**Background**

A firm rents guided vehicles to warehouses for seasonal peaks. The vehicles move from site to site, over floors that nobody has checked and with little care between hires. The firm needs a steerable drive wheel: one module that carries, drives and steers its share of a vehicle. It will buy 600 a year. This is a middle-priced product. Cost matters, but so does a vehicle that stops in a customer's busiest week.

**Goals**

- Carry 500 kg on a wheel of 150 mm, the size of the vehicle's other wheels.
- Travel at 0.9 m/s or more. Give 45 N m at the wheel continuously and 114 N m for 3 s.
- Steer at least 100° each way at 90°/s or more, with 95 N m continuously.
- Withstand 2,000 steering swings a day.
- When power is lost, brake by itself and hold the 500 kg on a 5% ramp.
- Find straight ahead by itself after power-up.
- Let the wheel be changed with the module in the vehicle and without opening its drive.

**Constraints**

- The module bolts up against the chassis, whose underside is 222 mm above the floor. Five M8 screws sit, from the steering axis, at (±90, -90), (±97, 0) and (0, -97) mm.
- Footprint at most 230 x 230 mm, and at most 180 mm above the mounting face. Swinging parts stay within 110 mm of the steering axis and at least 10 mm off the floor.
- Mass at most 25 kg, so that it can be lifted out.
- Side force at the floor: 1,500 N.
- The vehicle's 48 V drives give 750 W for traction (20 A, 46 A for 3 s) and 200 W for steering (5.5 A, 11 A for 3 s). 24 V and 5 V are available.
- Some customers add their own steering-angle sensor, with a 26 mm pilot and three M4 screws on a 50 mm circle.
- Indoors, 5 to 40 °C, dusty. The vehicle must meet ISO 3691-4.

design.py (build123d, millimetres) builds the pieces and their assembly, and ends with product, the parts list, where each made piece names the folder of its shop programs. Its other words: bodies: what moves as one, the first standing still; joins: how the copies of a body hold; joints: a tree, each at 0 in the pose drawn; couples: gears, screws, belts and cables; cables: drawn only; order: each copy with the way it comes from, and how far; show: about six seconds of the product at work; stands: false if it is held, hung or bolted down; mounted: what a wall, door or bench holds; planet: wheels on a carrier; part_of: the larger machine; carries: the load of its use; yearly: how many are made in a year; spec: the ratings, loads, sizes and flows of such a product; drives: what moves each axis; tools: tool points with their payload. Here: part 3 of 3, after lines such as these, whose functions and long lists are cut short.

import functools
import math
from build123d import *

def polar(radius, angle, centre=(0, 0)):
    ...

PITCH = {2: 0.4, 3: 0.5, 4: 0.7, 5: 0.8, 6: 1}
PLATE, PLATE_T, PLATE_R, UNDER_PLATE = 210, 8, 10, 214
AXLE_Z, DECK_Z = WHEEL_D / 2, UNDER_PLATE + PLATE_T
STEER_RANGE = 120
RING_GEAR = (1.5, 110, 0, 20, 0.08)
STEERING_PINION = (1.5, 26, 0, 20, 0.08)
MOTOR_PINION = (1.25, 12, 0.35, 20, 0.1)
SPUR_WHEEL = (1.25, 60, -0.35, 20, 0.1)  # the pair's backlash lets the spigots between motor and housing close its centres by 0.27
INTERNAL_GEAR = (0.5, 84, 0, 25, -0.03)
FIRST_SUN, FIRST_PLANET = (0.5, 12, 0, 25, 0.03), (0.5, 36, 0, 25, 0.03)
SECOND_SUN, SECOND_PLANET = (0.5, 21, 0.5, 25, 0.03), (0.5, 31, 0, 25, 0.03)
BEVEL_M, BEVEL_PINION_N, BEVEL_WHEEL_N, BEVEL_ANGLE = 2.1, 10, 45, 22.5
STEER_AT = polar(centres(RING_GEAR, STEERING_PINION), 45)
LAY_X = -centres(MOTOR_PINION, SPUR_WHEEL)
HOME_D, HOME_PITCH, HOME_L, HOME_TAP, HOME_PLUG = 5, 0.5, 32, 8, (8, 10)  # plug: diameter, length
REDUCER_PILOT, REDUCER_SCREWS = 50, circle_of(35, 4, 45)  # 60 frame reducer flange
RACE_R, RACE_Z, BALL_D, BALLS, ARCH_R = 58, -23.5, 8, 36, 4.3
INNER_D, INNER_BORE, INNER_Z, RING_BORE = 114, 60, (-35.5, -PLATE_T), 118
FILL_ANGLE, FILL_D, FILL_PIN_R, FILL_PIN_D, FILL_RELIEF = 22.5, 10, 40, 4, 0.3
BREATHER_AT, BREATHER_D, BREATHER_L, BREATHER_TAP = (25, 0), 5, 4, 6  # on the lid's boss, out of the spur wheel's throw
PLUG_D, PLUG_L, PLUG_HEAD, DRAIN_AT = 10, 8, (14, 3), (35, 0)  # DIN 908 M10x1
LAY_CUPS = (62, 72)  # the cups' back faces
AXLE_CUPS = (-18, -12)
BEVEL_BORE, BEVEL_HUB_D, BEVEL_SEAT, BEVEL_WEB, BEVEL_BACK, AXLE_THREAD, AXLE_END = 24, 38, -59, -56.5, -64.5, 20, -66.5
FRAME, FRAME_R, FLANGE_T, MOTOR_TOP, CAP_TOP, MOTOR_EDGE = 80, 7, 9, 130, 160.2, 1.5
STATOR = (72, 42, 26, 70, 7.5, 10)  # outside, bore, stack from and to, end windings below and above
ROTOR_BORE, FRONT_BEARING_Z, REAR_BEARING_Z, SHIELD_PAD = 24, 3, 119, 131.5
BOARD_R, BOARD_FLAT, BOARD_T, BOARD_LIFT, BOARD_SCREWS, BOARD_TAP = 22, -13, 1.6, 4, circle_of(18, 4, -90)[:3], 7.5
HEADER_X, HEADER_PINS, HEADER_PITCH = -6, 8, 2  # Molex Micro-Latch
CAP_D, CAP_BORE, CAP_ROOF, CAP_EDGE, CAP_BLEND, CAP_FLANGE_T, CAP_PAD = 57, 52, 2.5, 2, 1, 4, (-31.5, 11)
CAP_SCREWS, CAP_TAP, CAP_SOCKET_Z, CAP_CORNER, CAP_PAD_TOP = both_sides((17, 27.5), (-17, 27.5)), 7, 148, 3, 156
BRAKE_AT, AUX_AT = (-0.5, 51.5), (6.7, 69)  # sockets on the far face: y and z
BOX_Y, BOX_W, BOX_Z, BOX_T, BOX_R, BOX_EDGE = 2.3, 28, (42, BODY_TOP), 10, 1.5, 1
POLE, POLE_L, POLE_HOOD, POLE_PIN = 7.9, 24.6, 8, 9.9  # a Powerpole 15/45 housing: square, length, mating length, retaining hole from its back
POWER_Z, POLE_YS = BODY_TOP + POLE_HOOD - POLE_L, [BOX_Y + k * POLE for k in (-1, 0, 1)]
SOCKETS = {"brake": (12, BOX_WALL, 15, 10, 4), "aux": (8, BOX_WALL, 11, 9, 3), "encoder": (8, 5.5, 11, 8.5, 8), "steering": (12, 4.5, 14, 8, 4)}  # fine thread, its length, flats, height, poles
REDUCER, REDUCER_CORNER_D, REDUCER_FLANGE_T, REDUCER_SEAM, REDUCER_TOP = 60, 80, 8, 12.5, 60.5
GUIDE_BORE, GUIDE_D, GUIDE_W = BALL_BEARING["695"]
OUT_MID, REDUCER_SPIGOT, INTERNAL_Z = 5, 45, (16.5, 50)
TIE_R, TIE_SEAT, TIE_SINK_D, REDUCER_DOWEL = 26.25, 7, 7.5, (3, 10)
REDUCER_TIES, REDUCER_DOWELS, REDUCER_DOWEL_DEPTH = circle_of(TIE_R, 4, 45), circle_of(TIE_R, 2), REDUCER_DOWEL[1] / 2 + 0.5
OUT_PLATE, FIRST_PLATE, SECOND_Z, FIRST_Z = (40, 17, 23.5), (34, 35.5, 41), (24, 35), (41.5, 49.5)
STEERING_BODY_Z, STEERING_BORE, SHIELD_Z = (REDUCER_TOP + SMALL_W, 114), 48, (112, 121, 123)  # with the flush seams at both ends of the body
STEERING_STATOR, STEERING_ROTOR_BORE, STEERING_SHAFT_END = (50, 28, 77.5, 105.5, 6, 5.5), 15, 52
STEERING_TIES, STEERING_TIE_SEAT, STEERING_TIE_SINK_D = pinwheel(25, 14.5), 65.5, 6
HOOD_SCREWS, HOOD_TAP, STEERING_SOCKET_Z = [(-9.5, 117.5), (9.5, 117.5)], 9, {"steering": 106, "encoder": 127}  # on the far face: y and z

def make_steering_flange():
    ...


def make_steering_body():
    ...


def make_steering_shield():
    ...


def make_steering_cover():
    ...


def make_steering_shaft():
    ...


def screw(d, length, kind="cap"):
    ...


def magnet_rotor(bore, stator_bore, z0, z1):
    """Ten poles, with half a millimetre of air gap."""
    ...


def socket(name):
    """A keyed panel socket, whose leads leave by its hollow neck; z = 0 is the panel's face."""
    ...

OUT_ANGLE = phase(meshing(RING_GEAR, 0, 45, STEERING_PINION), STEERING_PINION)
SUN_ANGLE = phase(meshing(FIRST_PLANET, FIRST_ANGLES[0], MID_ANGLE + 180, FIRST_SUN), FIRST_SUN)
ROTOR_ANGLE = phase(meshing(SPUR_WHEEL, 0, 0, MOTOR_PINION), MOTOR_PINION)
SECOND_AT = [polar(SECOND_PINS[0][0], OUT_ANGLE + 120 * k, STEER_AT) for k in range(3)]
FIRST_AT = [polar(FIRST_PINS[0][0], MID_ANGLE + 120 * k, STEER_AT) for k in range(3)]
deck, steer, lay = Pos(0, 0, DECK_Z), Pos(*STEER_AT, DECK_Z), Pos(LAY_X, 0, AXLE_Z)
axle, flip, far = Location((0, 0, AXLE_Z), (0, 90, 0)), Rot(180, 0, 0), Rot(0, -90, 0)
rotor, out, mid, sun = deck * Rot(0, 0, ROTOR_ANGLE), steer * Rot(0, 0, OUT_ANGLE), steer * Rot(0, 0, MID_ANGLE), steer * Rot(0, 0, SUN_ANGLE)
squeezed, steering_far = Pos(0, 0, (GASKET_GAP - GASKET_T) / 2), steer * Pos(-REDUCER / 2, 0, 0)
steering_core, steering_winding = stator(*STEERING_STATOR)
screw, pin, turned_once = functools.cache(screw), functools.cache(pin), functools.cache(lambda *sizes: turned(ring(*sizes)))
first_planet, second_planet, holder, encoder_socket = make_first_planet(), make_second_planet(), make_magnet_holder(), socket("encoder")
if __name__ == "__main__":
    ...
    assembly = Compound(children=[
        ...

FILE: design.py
        steer * make_steering_flange(),  # Steering flange-1
        steer * make_steering_body(),  # Steering body-1
        steer * make_steering_shield(),  # Steering shield-1
        steer * make_steering_cover(),  # Steering cover-1
        steer * steering_core,  # Steering stator-1
        steer * steering_winding,  # Steering winding-1
        sun * make_steering_shaft(),  # Steering shaft-1
        sun * magnet_rotor(STEERING_ROTOR_BORE, *STEERING_STATOR[1:4]),  # Steering rotor-1
        steering_far * Pos(0, 0, STEERING_SOCKET_Z["steering"]) * far * Rot(0, 0, 90) * socket("steering"),  # Steering socket-1
        steering_far * Pos(0, 0, STEERING_SOCKET_Z["encoder"]) * far * Rot(0, 0, 90) * encoder_socket,  # Encoder socket-2
        *[steering_far * Pos(0, y, z) * far * screw(3, 10, "button") for y, z in HOOD_SCREWS],  # Hood screw
        *[steer * Pos(x, y, STEERING_TIE_SEAT) * flip * screw(3, 55) for x, y in STEERING_TIES],  # Steering tie screw
        *[steer * Pos(x, y, TIE_SEAT) * flip * screw(4, 60) for x, y in REDUCER_TIES],  # Reducer tie screw
        *[steer * Pos(x, y, REDUCER_FLANGE_T) * screw(4, 16) for x, y in REDUCER_SCREWS],  # Reducer screw
    ])


# ---- The product
UP, DOWN, OUTWARD, INWARD = [0, 0, 1], [0, 0, -1], [1, 0, 0], [-1, 0, 0]
STEEL, BRIGHT, BLACK_STEEL, ZINC = "steel", "aluminium", "blackened steel", "zinc steel"
CASTING_PAINT, PLATE_PAINT, MOTOR_BLACK, HUB_PAINT, GASKET_GREY = "#1f2023 paint", "#3d3f45 paint", "#36383d paint", "#4a4c52 paint", "#2a2c2e plastic"
ALLOY, CASE, C45, IRON = "alloy steel 42CrMo4", "case-hardening steel 16MnCr5", "steel C45", "ductile iron"
ALUMINIUM, EXTRUDED = "aluminium 6061-T6", "aluminium 6063-T6"
BRAKE = "spring-applied brake 24 V 12 W 4 N m, 62 x 28"
TRACTION_MOTOR = "frameless servo motor 72 x 44, 48 V 20 A 750 W 2.4 N m 3000 rpm"
STEERING_MOTOR = "frameless servo motor 50 x 28, 48 V 5.5 A 200 W 0.64 N m 3000 rpm"


def made(name, material, finish, **more):
    return {name: {"folder": name.lower().replace(" ", "_"), "material": material, "finish": finish, **more}}


def bought(name, what, finish=None, material=None, grams=None, **more):
    return {name: {key: value for key, value in {"bought": what, "finish": finish, "material": material, "grams": grams, **more}.items() if value}}


def thread(male, d, z0, z1, pitch=1):
    return [{"male": male, "d": d, "pitch": pitch, "from": [0, 0, z0], "to": [0, 0, z1]}]


def panel_socket(name, kind, what, grams):
    return bought(name, what, "nickel", "brass", grams, threads=thread(True, SOCKETS[kind][0], 0, -SOCKETS[kind][1]))


def copies(name, count, first=1):
    return [f"{name}-{k}" for k in range(first, first + count)]


def put(names, way=None, travel=None, **more):
    return {"put": [names] if isinstance(names, str) else names, **({"from": list(way), "travel": travel} if way else {}), **more}


def group(name, *steps):
    return {"group": name, "steps": list(steps)}


def bearing(name, k=1, rings=("inner", "outer")):
    return [f"{name} {part}-{k}" for part in rings]


def radial(angle):
    return [*polar(1, angle), 0]


def hinge(name, moves, xy, z, on="frame", **more):
    return {"name": name, "type": "hinge", "on": on, "moves": moves, "at": [*xy, z], "axis": UP, **more}


def lead(d, finish, *points, at=(0, 0)):
    return {"d": d, "finish": finish, "through": [["frame", [at[0] + x, at[1] + y, DECK_Z + z], way] for (x, y, z), way in points]}


def encoder_lead(socket_x, socket_z, base_z, at=(0, 0)):
    """Once round above the board, so that the cover lifts clear before the plug is drawn."""
    plug_x, plug_z, r = HEADER_X - 8, base_z + BOARD_LIFT + BOARD_T + 2.5, 6
    return lead(2, "grey rubber", ((socket_x, 0, socket_z), OUTWARD), ((socket_x + SOCKETS["encoder"][1], 0, socket_z), OUTWARD), ((plug_x + 3, -2 * r, (socket_z + plug_z) / 2 + 2), OUTWARD),
                ((1.5 * r, 0, plug_z + 1), [0, 1, 0]), ((plug_x, 2 * r, plug_z), INWARD), ((plug_x - r, r, plug_z), [0, -1, 0]), ((plug_x, 0, plug_z), OUTWARD), at=at)


def filled():
    """Balls and spacers go in by the filling hole, the farthest first."""
    spacers = ["Closing spacer-1", *copies("Ball spacer", BALLS - 2), "Closing spacer-2"]
    places = [(name, (360 * (k + half) / BALLS + 180) % 360 - 180) for names, half in ((copies("Ball", BALLS), 0), (spacers, 0.5)) for k, name in enumerate(names)]
    return [put(name, path=[[*polar(INNER_BORE / 2 - RACE_R - BALL_D, FILL_ANGLE), 0], [0, 0, 40]], **({"turn": {"at": [0, 0, DECK_Z], "axis": UP, "angle": -angle}} if angle else {}))
            for name, angle in sorted(places, key=lambda place: -abs(place[1]))]


def encoder(k):
    return [put(f"Magnet holder-{k}", UP, 10), put(f"Encoder magnet-{k}", UP, 10), put(copies("Board spacer", 3, 3 * k - 2), UP, 10),
            group(f"encoder {k}", put(f"Encoder board-{k}"), put(f"Encoder header-{k}", UP, 10)), put(f"@encoder {k}", UP, 15), put(copies("Board screw", 3, 3 * k - 2), UP, 20)]


TAPERED = ("cone", "cup")
PHASES = ("brown rubber", "black rubber", "blue rubber")
IN_BOX, BOX_FACE, WINDING_R = -FRAME / 2 - POLE / 2, -FRAME / 2 - BOX_T, STATOR[0] / 2 - 2
SUN_TO_RING = INTERNAL_GEAR[1] / SECOND_SUN[1], INTERNAL_GEAR[1] / FIRST_SUN[1]

product = {
    "name": "AGV vertical steering drive wheel",
    "yearly": 600,
    "pieces": {
        **made("Mounting plate", "structural steel S355", PLATE_PAINT), **made("Inner ring", ALLOY, STEEL), **made("Toothed ring", ALLOY, STEEL), **made("Filling plug", C45, STEEL),
        **made("Housing", IRON, CASTING_PAINT), **made("Lid", IRON, CASTING_PAINT), **made("Side cover", ALUMINIUM, "#8b8d91 paint"),
        **made("Lid gasket", "card", GASKET_GREY), **made("Cover gasket", "card", GASKET_GREY),  # oil-proof gasket paper
        **made("Motor pinion", CASE, STEEL), **made("Spur wheel", CASE, STEEL), **made("Bevel shaft", CASE, STEEL), **made("Bevel wheel", CASE, STEEL),
        **made("Upright cone spacer", C45, STEEL), **made("Upright cup spacer", C45, STEEL), **made("Axle cone spacer", C45, STEEL), **made("Axle cup spacer", C45, STEEL),
        **made("Retainer", C45, STEEL), **made("Seal carrier", C45, BLACK_STEEL), **made("Axle", ALLOY, ZINC), **made("Hub", IRON, HUB_PAINT),
        **made("Tread", "TPU", "#dc8a4e plastic"),
        **made("Traction flange", ALUMINIUM, MOTOR_BLACK), **made("Traction body", EXTRUDED, MOTOR_BLACK), **made("Traction shield", ALUMINIUM, MOTOR_BLACK), **made("Traction shaft", C45, STEEL),
        **made("Brake hub", C45, STEEL), **made("Encoder cap", ALUMINIUM, BRIGHT), **made("Terminal box", ALUMINIUM, MOTOR_BLACK), **made("Encoder board", "FR4", "green plastic"),
        **made("Reducer flange", ALUMINIUM, BRIGHT), **made("Internal gear", ALLOY, "chrome"), **made("Bearing ring", "mild steel S235", STEEL), **made("Thrust ring", C45, STEEL),
        **made("Output carrier", ALLOY, STEEL), **made("First carrier", ALLOY, STEEL), **made("First sun", CASE, STEEL), **made("Second sun", CASE, STEEL),
        **made("First planet", CASE, STEEL), **made("Second planet", CASE, STEEL), **made("Steering pinion", C45, STEEL), **made("End washer", C45, BLACK_STEEL),
        **made("Steering flange", ALUMINIUM, MOTOR_BLACK), **made("Steering body", EXTRUDED, MOTOR_BLACK), **made("Steering cover", ALUMINIUM, MOTOR_BLACK),
        **made("Steering shield", ALUMINIUM, BRIGHT), **made("Steering shaft", C45, STEEL), **made("Magnet holder", ALUMINIUM, BRIGHT),
        **bought("Traction stator", TRACTION_MOTOR + ", stator with PT1000", STEEL, "steel", 640), **bought("Traction winding", TRACTION_MOTOR + ", stator with PT1000", "copper", "copper", 400),
        **bought("Traction rotor", TRACTION_MOTOR + ", magnet rotor", "nickel", "steel", 280),
        **bought("Steering stator", STEERING_MOTOR + ", stator", STEEL, "steel", 200), **bought("Steering winding", STEERING_MOTOR + ", stator", "copper", "copper", 120),
        **bought("Steering rotor", STEERING_MOTOR + ", magnet rotor", "nickel", "steel", 80),
        **bought("Brake magnet", BRAKE, ZINC, "steel", 240), **bought("Brake coil", BRAKE, "copper", "copper", 70), **bought("Brake armature", BRAKE, STEEL, "steel", 55),
        **bought("Brake counterplate", BRAKE, ZINC, "steel", 50), **bought("Brake disc", BRAKE, "#5a4630 plastic", "bakelite", 10), **bought("Brake spring", BRAKE, STEEL, "spring steel", 1),
        **bought("Front bearing inner", "BEARING 6204"), **bought("Front bearing outer", "BEARING 6204"), **bought("Rotor bearing inner", "BEARING 6001"), **bought("Rotor bearing outer", "BEARING 6001"),
        **bought("Guide bearing inner", "BEARING 695"), **bought("Guide bearing outer", "BEARING 695"),
        **bought("Output bearing cone", "tapered roller bearing 30202", STEEL, "bearing steel", 34), **bought("Output bearing cup", "tapered roller bearing 30202", STEEL, "bearing steel", 21),
        **bought("Upright bearing cone", "tapered roller bearing 30202", STEEL, "bearing steel", 34), **bought("Upright bearing cup", "tapered roller bearing 30202", STEEL, "bearing steel", 21),
        **bought("Axle bearing cone", "tapered roller bearing 32005", STEEL, "bearing steel", 75), **bought("Axle bearing cup", "tapered roller bearing 32005", STEEL, "bearing steel", 40),
        **bought("First needle cage", "needle roller bearing K5x8x8", STEEL, "bearing steel", 1), **bought("Second needle cage", "needle roller bearing K8x11x10", STEEL, "bearing steel", 2),
        **bought("Ball", "BALL 8"), **bought("Ball spacer", "slewing ring ball spacer for 8 mm balls", "white plastic", "PA6", 0.1),
        **bought("Closing spacer", "slewing ring adjusting spacer for 8 mm balls", "white plastic", "PA6", 0.08),
        **bought("Slewing seal", "slewing ring lip seal 114x124x3 NBR", "black rubber", "rubber NBR", 4), **bought("Output seal", "shaft seal G 22x28x4 NBR", "black rubber", "rubber NBR", 2),
        **bought("Input seal", "shaft seal DIN 3760 30x42x7 NBR", "black rubber", "rubber NBR", 8), **bought("Axle seal", "shaft seal DIN 3760 32x42x7 NBR", "black rubber", "rubber NBR", 7),
        **bought("Wave washer", "bearing preload wave washer 22x27.6x0.3, free height 2.5", STEEL, "spring steel", 1),
        **bought("Backlash shim", "shim DIN 988 25x35x1", STEEL, "steel", 4), **bought("Output shim", "shim DIN 988 15x21x1.5", STEEL, "steel", 2),  # picked on assembly, in steps of 0.05
        **bought("Depth shim", "shim DIN 988 15x21x0.5", STEEL, "steel", 0.7), **bought("Carrier O-ring", "ORING 47x1.8", "black rubber", "rubber NBR"),
        **bought("Breather", "sintered bronze breather M5", "brass", "brass", 2, threads=thread(True, BREATHER_D, 0, -BREATHER_L, PITCH[BREATHER_D])),
        **bought("Brake circlip", "circlip DIN 471 15x1", BLACK_STEEL, "spring steel", 0.8, flexible=True),
        **bought("Grease nipple", "funnel grease nipple DIN 3405 M6", ZINC, "steel", 2, threads=thread(True, 6, 0, -5.5)),
        **bought("Plug pin", "ISO2338 4x24"), **bought("Lid dowel", "ISO2338 5x14"), **bought("Wheel dowel", "ISO2338 6x10"), **bought("Reducer dowel", "ISO2338 3x10"),
        **bought("First pin", "hardened dowel ISO 8734 5x14", STEEL, "bearing steel", 2), **bought("Second pin", "hardened dowel ISO 8734 8x18", STEEL, "bearing steel", 7),
        **bought("Motor key", "parallel key DIN 6885 6x6x16", STEEL, C45, 4), **bought("Brake key", "parallel key DIN 6885 5x5x10", STEEL, C45, 2), **bought("Spur key", "parallel key DIN 6885 5x5x10", STEEL, C45, 2),
        **bought("Axle key", "parallel key DIN 6885 8x7x22", STEEL, C45, 9), **bought("Pinion key", "parallel key DIN 6885 5x5x20", STEEL, C45, 4),
        **bought("Spur nut", "ISO4035 M12x1"), **bought("Switch nut", "ISO4035 M5x0.5"),
        **bought("Axle locknut", "locknut KM4 M20x1", STEEL, "steel", 20, threads=thread(False, AXLE_THREAD, 0, 6)),
        **bought("Oil plug", "screw plug DIN 908 M10x1", ZINC, "steel", 7, threads=thread(True, PLUG_D, 0, -PLUG_L)), **bought("Plug washer", "sealing washer DIN 7603 10x14x1", "copper", "copper", 0.6),
        **bought("Board spacer", "spacer sleeve 3.2x6x4", "nickel", "brass", 0.7), **bought("Encoder magnet", "MAGNET 6x2.5"),  # magnetised across its diameter
        **bought("Encoder header", "Molex Micro-Latch header 53254-0870 with plug 51065-0800, 105 C", "white plastic", "PA6", 1),
        **bought("Home switch", "inductive proximity switch M5x0.5 x 42 with M8 plug, 24 V PNP, range 1.5", STEEL, "stainless steel", 6, threads=thread(True, HOME_D, 0, HOME_L, HOME_PITCH)),
        **bought("Power socket", "keyed power socket, three Powerpole PP45 poles, 600 V 55 A", "black plastic", "PC", 12),
        **panel_socket("Brake socket", "brake", "keyed M12 panel socket, 4 poles, 63 V 4 A", 10), **panel_socket("Auxiliary socket", "aux", "keyed M8 panel socket, 3 poles, 30 V 3 A", 6),
        **panel_socket("Encoder socket", "encoder", "keyed screened panel socket, 8 poles, 30 V 1.5 A", 6), **panel_socket("Steering socket", "steering", "keyed power panel socket, 4 poles, 63 V 12 A", 8),
        **bought("Ring screw", "ISO4762 M5x25", BLACK_STEEL), **bought("Plate screw", "ISO4762 M5x20", BLACK_STEEL), **bought("Wheel screw", "ISO4762 M5x12", BLACK_STEEL),
        **bought("Lid screw", "ISO10642 M5x20"), **bought("Retainer screw", "ISO10642 M4x16"), **bought("Carrier screw", "ISO10642 M4x16"), **bought("End screw", "ISO10642 M5x16"),
        **bought("Cover screw", "ISO4762 M4x12", ZINC), **bought("Motor screw", "ISO4762 M6x25", ZINC), **bought("Reducer screw", "ISO4762 M4x16", ZINC),
        **bought("Brake screw", "ISO4762 M4x35"), **bought("Traction tie screw", "long socket head motor tie screw M4x110", ZINC, "steel", 12, threads=thread(True, 4, -110, -90, PITCH[4])),
        **bought("Steering tie screw", "ISO4762 M3x55"), **bought("Reducer tie screw", "ISO4762 M4x60"),
        **bought("Board screw", "ISO4762 M3x12"), **bought("Cap screw", "ISO4762 M3x10", ZINC), **bought("Box screw", "ISO4762 M3x12"), **bought("Sun set screw", "ISO4026 M3x4"),
        **bought("Hood screw", "ISO7380 M3x10", BLACK_STEEL), **bought("Power socket screw", "ISO4762 M2x14"),
    },
    "bodies": {
        "frame": ["Mounting plate-1"],
        "swivel": ["Toothed ring-1", "Housing-1", "Lid-1", "Lid gasket-1", "Input seal-1", "Upright cup spacer-1", "Retainer-1", "Axle cup spacer-1", "Seal carrier-1", "Axle seal-1", "Cover gasket-1", "Carrier O-ring-1", "Side cover-1", "Breather-1",
                   *copies("Slewing seal", 2), *copies("Ring screw", 8), *copies("Lid dowel", 2), *copies("Lid screw", 6), *copies("Upright bearing cup", 2), *copies("Retainer screw", 4),
                   *copies("Axle bearing cup", 2), *copies("Carrier screw", 6), *copies("Cover screw", 6), *copies("Plug washer", 2), *copies("Oil plug", 2)],
        "wheel": ["Axle-1", "Axle cone spacer-1", "Backlash shim-1", "Axle key-1", "Bevel wheel-1", "Axle locknut-1", "Wheel dowel-1", "Hub-1", "Tread-1", *copies("Axle bearing cone", 2), *copies("Wheel screw", 6)],
        "upright shaft": ["Bevel shaft-1", "Depth shim-1", "Upright cone spacer-1", "Spur key-1", "Spur wheel-1", "Spur nut-1", *copies("Upright bearing cone", 2)],
        "traction rotor": ["Traction shaft-1", "Traction rotor-1", "Front bearing inner-1", "Rotor bearing inner-1", "Brake disc-1", "Brake hub-1", "Brake key-1", "Brake circlip-1", "Magnet holder-1", "Encoder magnet-1",
                           "Motor key-1", "Motor pinion-1"],
        "reducer output": ["Output carrier-1", "Guide bearing outer-1", "Pinion key-1", "Steering pinion-1", "End washer-1", "End screw-1", "Output shim-1", *copies("Output bearing cone", 2), *copies("Second pin", 3)],
        **{f"second planet {k}": [f"Second planet-{k}", f"Second needle cage-{k}"] for k in (1, 2, 3)},
        "first carrier": ["First carrier-1", "Second sun-1", "Guide bearing inner-1", *copies("First pin", 3)],
        **{f"first planet {k}": [f"First planet-{k}", f"First needle cage-{k}"] for k in (1, 2, 3)},
        "steering rotor": ["Steering shaft-1", "Steering rotor-1", "First sun-1", "Sun set screw-1", "Rotor bearing inner-2", "Rotor bearing inner-3", "Magnet holder-2", "Encoder magnet-2"],
    },
    "joins": [
        ["Tread-1", "Hub-1", "overmould"], ["Plug pin-1", "Inner ring-1", "press"], ["Input seal-1", "Lid-1", "press"], ["Axle seal-1", "Seal carrier-1", "press"],
        ["Traction stator-1", "Traction body-1", "glue"], ["Traction rotor-1", "Traction shaft-1", "glue"],
        ["Steering stator-1", "Steering body-1", "glue"], ["Steering rotor-1", "Steering shaft-1", "glue"], ["Second sun-1", "First carrier-1", "press"],
        ["Front bearing inner-1", "Traction shaft-1", "press"], ["Rotor bearing inner-1", "Traction shaft-1", "press"], ["Guide bearing outer-1", "Output carrier-1", "press"],
        ["Output seal-1", "Reducer flange-1", "press"], ["Wheel dowel-1", "Axle-1", "press"], ["First sun-1", "Steering shaft-1", "glue"],
        ["Motor pinion-1", "Traction shaft-1", "press"], ["Spur wheel-1", "Bevel shaft-1", "press"], ["Bevel wheel-1", "Axle-1", "press"], ["Steering pinion-1", "Output carrier-1", "press"],
        *([name, seat, "press"] for kind, seat in (("Upright", "Bevel shaft-1"), ("Axle", "Axle-1"), ("Output", "Output carrier-1")) for name in copies(f"{kind} bearing cone", 2)),
        ["Magnet holder-1", "Traction shaft-1", "glue"], ["Magnet holder-2", "Steering shaft-1", "glue"], *([f"Encoder magnet-{k}", f"Magnet holder-{k}", "glue"] for k in (1, 2)),
        *([f"Encoder header-{k}", f"Encoder board-{k}", "solder"] for k in (1, 2)),
        *([name, seat, "press"] for names, seat in ((copies("Slewing seal", 2), "Toothed ring-1"), (copies("Lid dowel", 2), "Housing-1"), (copies("Rotor bearing inner", 2, 2), "Steering shaft-1"),
                                                    (copies("First pin", 3), "First carrier-1"), (copies("Second pin", 3), "Output carrier-1"), (copies("Reducer dowel", 2), "Reducer flange-1")) for name in names),
        # Medium threadlocker, which a key undoes and which seals the ring screws' holes; all other screws have it too
        *([name, seat, "glue"] for names, seat in ((["Spur nut-1"], "Bevel shaft-1"), (["Axle locknut-1", *copies("Wheel screw", 6)], "Axle-1"),
                                                   (["End screw-1"], "Output carrier-1"), (copies("Ring screw", 8), "Lid-1")) for name in names),
    ],

    "joints": [
        hinge("steer", "swivel", (0, 0), DECK_Z + RACE_Z, range=[-STEER_RANGE, STEER_RANGE]),
        {"name": "drive", "type": "hinge", "on": "swivel", "moves": "wheel", "at": [sum(AXLE_CUPS) / 2, 0, AXLE_Z], "axis": OUTWARD},
        hinge("upright shaft", "upright shaft", (LAY_X, 0), AXLE_Z + sum(LAY_CUPS) / 2, "swivel"),
        hinge("traction rotor", "traction rotor", (0, 0), DECK_Z + STATOR[2], "swivel"),  # its bearings stand in the frame, on the swivel's axis
        hinge("reducer output", "reducer output", STEER_AT, DECK_Z + OUT_MID),
        *(hinge(f"second planet {k + 1}", f"second planet {k + 1}", at, DECK_Z + sum(SECOND_Z) / 2, "reducer output") for k, at in enumerate(SECOND_AT)),
        hinge("first carrier", "first carrier", STEER_AT, DECK_Z + OUT_PLATE[2] - GUIDE_W / 2, "reducer output"),
        *(hinge(f"first planet {k + 1}", f"first planet {k + 1}", at, DECK_Z + sum(FIRST_Z) / 2, "first carrier") for k, at in enumerate(FIRST_AT)),
        hinge("steering rotor", "steering rotor", STEER_AT, DECK_Z + STEERING_STATOR[2]),
    ],
    "couples": [
        {"follows": "upright shaft", "drive": "drive", "ratio": BEVEL_WHEEL_N / BEVEL_PINION_N, "between": ["Bevel shaft-1", "Bevel wheel-1"]},
        {"follows": "traction rotor", "drive": "upright shaft", "ratio": -SPUR_WHEEL[1] / MOTOR_PINION[1], "between": ["Motor pinion-1", "Spur wheel-1"]},
        {"follows": "reducer output", "drive": "steer", "ratio": -RING_GEAR[1] / STEERING_PINION[1], "between": ["Steering pinion-1", "Toothed ring-1"]},
        *({"follows": f"second planet {k}", "drive": "reducer output", "ratio": -INTERNAL_GEAR[1] / SECOND_PLANET[1], "between": [f"Second planet-{k}", "Internal gear-1"], "planet": True} for k in (1, 2, 3)),
        {"follows": "first carrier", "drive": "second planet 1", "ratio": -SECOND_PLANET[1] / SECOND_SUN[1], "between": ["Second sun-1", "Second planet-1"], "planet": True},
        *({"follows": f"first planet {k}", "drive": "first carrier", "ratio": -INTERNAL_GEAR[1] / FIRST_PLANET[1] * (1 + 1 / SUN_TO_RING[0]), "between": [f"First planet-{k}", "Internal gear-1"], "planet": True} for k in (1, 2, 3)),
        {"follows": "steering rotor", "drive": "first planet 1", "ratio": -FIRST_PLANET[1] / FIRST_SUN[1] * (1 + 1 / SUN_TO_RING[1]), "between": ["First sun-1", "First planet-1"], "planet": True},
    ],
    "drives": [
        {"joint": "steer", "by": ["Steering stator-1", "Steering rotor-1"], "rated": 95, "peak": 190, "speed": 106, "brake": False},
        {"joint": "drive", "by": ["Traction stator-1", "Traction rotor-1"], "rated": 50, "peak": 114, "speed": 800, "brake": True, "with": "steer"},
    ],
    "tools": [{"on": "Mounting plate-1", "at": [0, 0, DECK_Z], "payload_kg": 500}],
    # Rails, all from the vehicle, which holds their fuses, and whose stop button takes the torque off both drives and the current off the brake:
    #   48 V, 20 A rated, 46 A for 3 s, fuse 32 A: traction drive -> power socket, 55 A -> three 4 mm2 PTFE leads -> traction winding
    #   48 V, 5.5 A rated, 11 A for 3 s, fuse 8 A: steering drive -> steering socket -> three 0.75 mm2 PTFE leads -> steering winding
    #   24 V, 0.5 A, fuse 1 A: traction drive's brake output -> brake socket -> twin lead -> brake coil
    #   5 V, 1 mA: traction drive's temperature input -> auxiliary socket -> twin lead -> PT1000 in the winding; the drive cuts back from 110 C
    #   24 V, 0.02 A: steering drive's home input -> the home switch's own M8 plug, above the plate
    #   5 V, 0.15 A each: each drive's encoder input -> encoder socket -> eight-core lead -> encoder board. Three RS-422 pairs: A, B, and the rotor's
    #     absolute angle as a pulse width, zeroed to its poles at the final test, so that the drive has torque before the brake opens
    # Both motors are bonded through the plate and stand on it, so no lead crosses a joint.
    "cables": [
        *(lead(3, finish, ((IN_BOX, y, POWER_Z + 5), DOWN), ((IN_BOX, y, 85.5), DOWN), ((-math.sqrt(WINDING_R**2 - y**2), y, 75.5), OUTWARD)) for finish, y in zip(PHASES, POLE_YS)),
        lead(1.6, "red rubber", ((BOX_FACE, *BRAKE_AT), OUTWARD), ((IN_BOX + 1, 1, BRAKE_AT[1] + 7), UP), ((IN_BOX + 1, 0, 66), UP), ((IN_BOX + 1, BOX_Y - POLE / 2, 78), UP),
             ((-38, BOX_Y - POLE / 2, 83.5), OUTWARD), ((-33, BOX_Y - POLE / 2, 89), UP), ((-33, BOX_Y - POLE / 2, 98), UP), ((-30.9, BOX_Y - POLE / 2, 103), [1, 0, 1])),
        lead(1.2, "white rubber", ((BOX_FACE, *AUX_AT), OUTWARD), ((-FRAME / 2, AUX_AT[0], 72.5), OUTWARD), ((-math.sqrt(WINDING_R**2 - AUX_AT[0] ** 2), AUX_AT[0], 72.5), OUTWARD)),
        *(lead(1.5, finish, ((-REDUCER / 2, y, STEERING_SOCKET_Z["steering"] + 1), OUTWARD), ((2 - STEERING_STATOR[0] / 2, y, STEERING_SOCKET_Z["steering"] + 2.5), OUTWARD), at=STEER_AT)
          for finish, y in zip(PHASES, (-1.8, 0, 1.8))),
        encoder_lead(CAP_PAD[0], CAP_SOCKET_Z, SHIELD_PAD), encoder_lead(-REDUCER / 2, STEERING_SOCKET_Z["encoder"], SHIELD_Z[2], STEER_AT),
    ],
    "order": [  # the gears' hubs are pressed on at 150 C against an anvil on the shaft's far end, so that their fits send no force through the bearings
        put("Housing-1"),
        group("upright shaft", put("Bevel shaft-1"), put("Depth shim-1", UP, 60), put(bearing("Upright bearing", 1, TAPERED), UP, 55), put("Upright cone spacer-1", UP, 45), put("Upright cup spacer-1", UP, 45),
              put(bearing("Upright bearing", 2, TAPERED), UP, 35), put("Spur key-1", OUTWARD, 15), put("Retainer-1", UP, 30), put("Spur wheel-1", UP, 25), put("Spur nut-1", UP, 15)),
        put("@upright shaft", UP, 75), put(copies("Retainer screw", 4), UP, 35),  # through the spur wheel's holes
        put("Axle bearing cup-1", OUTWARD, 90), put("Axle cup spacer-1", OUTWARD, 75), put(bearing("Axle bearing", 2, TAPERED), OUTWARD, 70),
        put("Carrier O-ring-1", OUTWARD, 60), group("seal carrier", put("Seal carrier-1"), put("Axle seal-1", OUTWARD, 15)), put("@seal carrier", OUTWARD, 60), put(copies("Carrier screw", 6), OUTWARD, 60),
        # A tube backs the outer cone from the gear side while the axle is pressed in; spacer and inner cone then go onto the axle from that side
        group("axle", put("Axle-1"), put("Wheel dowel-1", OUTWARD, 20)), put("@axle", OUTWARD, 125), put("Axle cone spacer-1", INWARD, 90), put("Axle bearing cone-1", INWARD, 85),
        put("Backlash shim-1", INWARD, 70), put("Axle key-1", path=[[0, 0, -8], [-65, 0, 0]]), put("Bevel wheel-1", INWARD, 70), put("Axle locknut-1", INWARD, 40),
        put("Cover gasket-1", INWARD, 30), put("Side cover-1", INWARD, 35), put(copies("Cover screw", 6), INWARD, 40), put(copies("Plug washer", 2), INWARD, 30), put(copies("Oil plug", 2), INWARD, 35),
        put(copies("Lid dowel", 2), UP, 15), put("Lid gasket-1", UP, 15),
        group("lid", put("Lid-1"), put("Input seal-1", UP, 15), put("Breather-1", UP, 15)), put("@lid", UP, 20), put(copies("Lid screw", 6), UP, 40),
        group("slewing bearing", put("Inner ring-1"), put("Toothed ring-1", UP, 40), *filled(), put("Filling plug-1", path=[[*polar(-INNER_BORE / 2, FILL_ANGLE), 0], [0, 0, 40]]), put("Plug pin-1", UP, 30),
              put("Grease nipple-1", UP, 15), put("Slewing seal-1", DOWN, 15), put("Slewing seal-2", UP, 15)),
        put("@slewing bearing", UP, 25), put(copies("Ring screw", 8), UP, 45), put("Mounting plate-1", UP, 15), put(copies("Plate screw", 4), UP, 25),
        group("home switch", put("Home switch-1"), put("Switch nut-1", DOWN, 35)), put("@home switch", UP, 40),
        # The rotor enters the brake in the open, with the disc released by 24 V and a sleeve through the shield behind the rear bearing's inner ring; the body follows
        group("traction motor", put("Traction shield-1"), put("Wave washer-1", DOWN, 25), put(bearing("Rotor bearing"), DOWN, 25),
              put(["Brake magnet-1", "Brake coil-1", "Brake armature-1", "Brake counterplate-1", "Brake disc-1", *copies("Brake spring", 6)], DOWN, 15), put(copies("Brake screw", 3), DOWN, 40),
              group("traction rotor", put("Traction shaft-1"), put("Traction rotor-1", UP, 110), put("Brake key-1", radial(ROTOR_ANGLE), 20), put("Brake hub-1", UP, 50), put("Brake circlip-1", UP, 40)),
              put("@traction rotor", DOWN, 50),
              group("traction stator", put("Traction body-1"), put(["Traction stator-1", "Traction winding-1"], DOWN, 75)), put("@traction stator", DOWN, 145),
              put(bearing("Front bearing"), DOWN, 50), put("Traction flange-1", DOWN, 50), put(copies("Traction tie screw", 4), DOWN, 145),
              put("Motor key-1", radial(ROTOR_ANGLE), 55), put("Motor pinion-1", DOWN, 30), *encoder(1),
              group("cap", put("Encoder cap-1"), put("Encoder socket-1", INWARD, 15)), put("@cap", UP, 25), put(copies("Cap screw", 4), UP, 40),
              group("terminal box", put("Terminal box-1"), put(["Brake socket-1", "Auxiliary socket-1"], INWARD, 15), put("Power socket-1", OUTWARD, 15)),
              put("@terminal box", INWARD, 15), put(copies("Box screw", 2), INWARD, 25), put(copies("Power socket screw", 2), INWARD, 25)),  # once the leads' crimped contacts are clicked in
        put("@traction motor", UP, 80), put(copies("Motor screw", 4), UP, 180),
        group("steering drive", put("Reducer flange-1"), put(copies("Reducer dowel", 2), UP, 15),
              put(bearing("Output bearing", 1, TAPERED), UP, 30), put("Output bearing cup-2", UP, 20), put("Bearing ring-1", UP, 10),
              group("output carrier", put("Output carrier-1"), put(copies("Second pin", 3), UP, 15), put(bearing("Guide bearing"), UP, 20), put("Output bearing cone-2", DOWN, 50), put("Output shim-1", DOWN, 40)),
              put("@output carrier", UP, 50),  # pressed into the lower cone, which a tube backs through the flange's nose
              # The pinion goes on while an anvil still reaches the carrier's plate
              put("Pinion key-1", path=[[*polar(3.2, OUT_ANGLE), 0], [0, 0, -25]]), put("Output seal-1", DOWN, 25), put("Steering pinion-1", DOWN, 30), put("End washer-1", DOWN, 10), put("End screw-1", DOWN, 25),
              put("Internal gear-1", UP, 30), put(copies("Second needle cage", 3), UP, 40), put(copies("Second planet", 3), UP, 40),
              group("first carrier", put("First carrier-1"), put("Second sun-1", DOWN, 10), put(copies("First pin", 3), UP, 15)), put("@first carrier", UP, 45),
              put(copies("First needle cage", 3), UP, 25), put(copies("First planet", 3), UP, 25), put("Thrust ring-1", UP, 15),
              group("steering motor", put("Steering flange-1"),
                    group("steering rotor", put("Steering shaft-1"), put("Steering rotor-1", UP, 50), put(bearing("Rotor bearing", 3), DOWN, 20), put(bearing("Rotor bearing", 2), UP, 15)),
                    group("steering stator", put("Steering body-1"), put(["Steering stator-1", "Steering winding-1"], DOWN, 45), put("Steering socket-1", INWARD, 15)),
                    put("@steering rotor", UP, 25), put("@steering stator", UP, 60), put("Wave washer-2", UP, 10), put("Steering shield-1", UP, 15), put(copies("Steering tie screw", 4), DOWN, 75), *encoder(2),
                    group("steering cover", put("Steering cover-1"), put("Encoder socket-2", INWARD, 15)), put("@steering cover", UP, 25), put(copies("Hood screw", 2), INWARD, 20),
                    put("First sun-1", DOWN, 15), put("Sun set screw-1", radial(SUN_ANGLE), 35)),
              put("@steering motor", UP, 25), put(copies("Reducer tie screw", 4), DOWN, 100)),
        put("@steering drive", UP, 45), put(copies("Reducer screw", 4), UP, 150),
        group("wheel", put("Hub-1"), put("Tread-1", in_place="poured")), put("@wheel", OUTWARD, 130), put(copies("Wheel screw", 6), OUTWARD, 25),
        # Last, the housing is filled upright with semi-fluid gear grease until it runs out at the upper plug; the reducer and the slewing ring are greased as they are built
    ],
    "show": [{"move": {"drive": 360}, "seconds": 1.2}, {"move": {"steer": 110, "drive": 720}, "seconds": 1.4}, {"move": {"steer": -110, "drive": 1260}, "seconds": 2.4}, {"move": {"steer": 0, "drive": 1080}, "seconds": 1.4}],
    "carries": [{"on": ["Tread-1"], "newtons": 4900, "way": UP}],
    "stands": False,
    "mounted": ["Mounting plate-1"],
    "part_of": "automated guided vehicle",
    "spec": {"size": [PLATE, PLATE, DECK_Z + CAP_TOP], "grams": 20000,
             "volts": 48, "watts": 950, "loads": [{"joint": "drive", "newton_metres": 114}, {"joint": "steer", "newton_metres": 95}]},
}
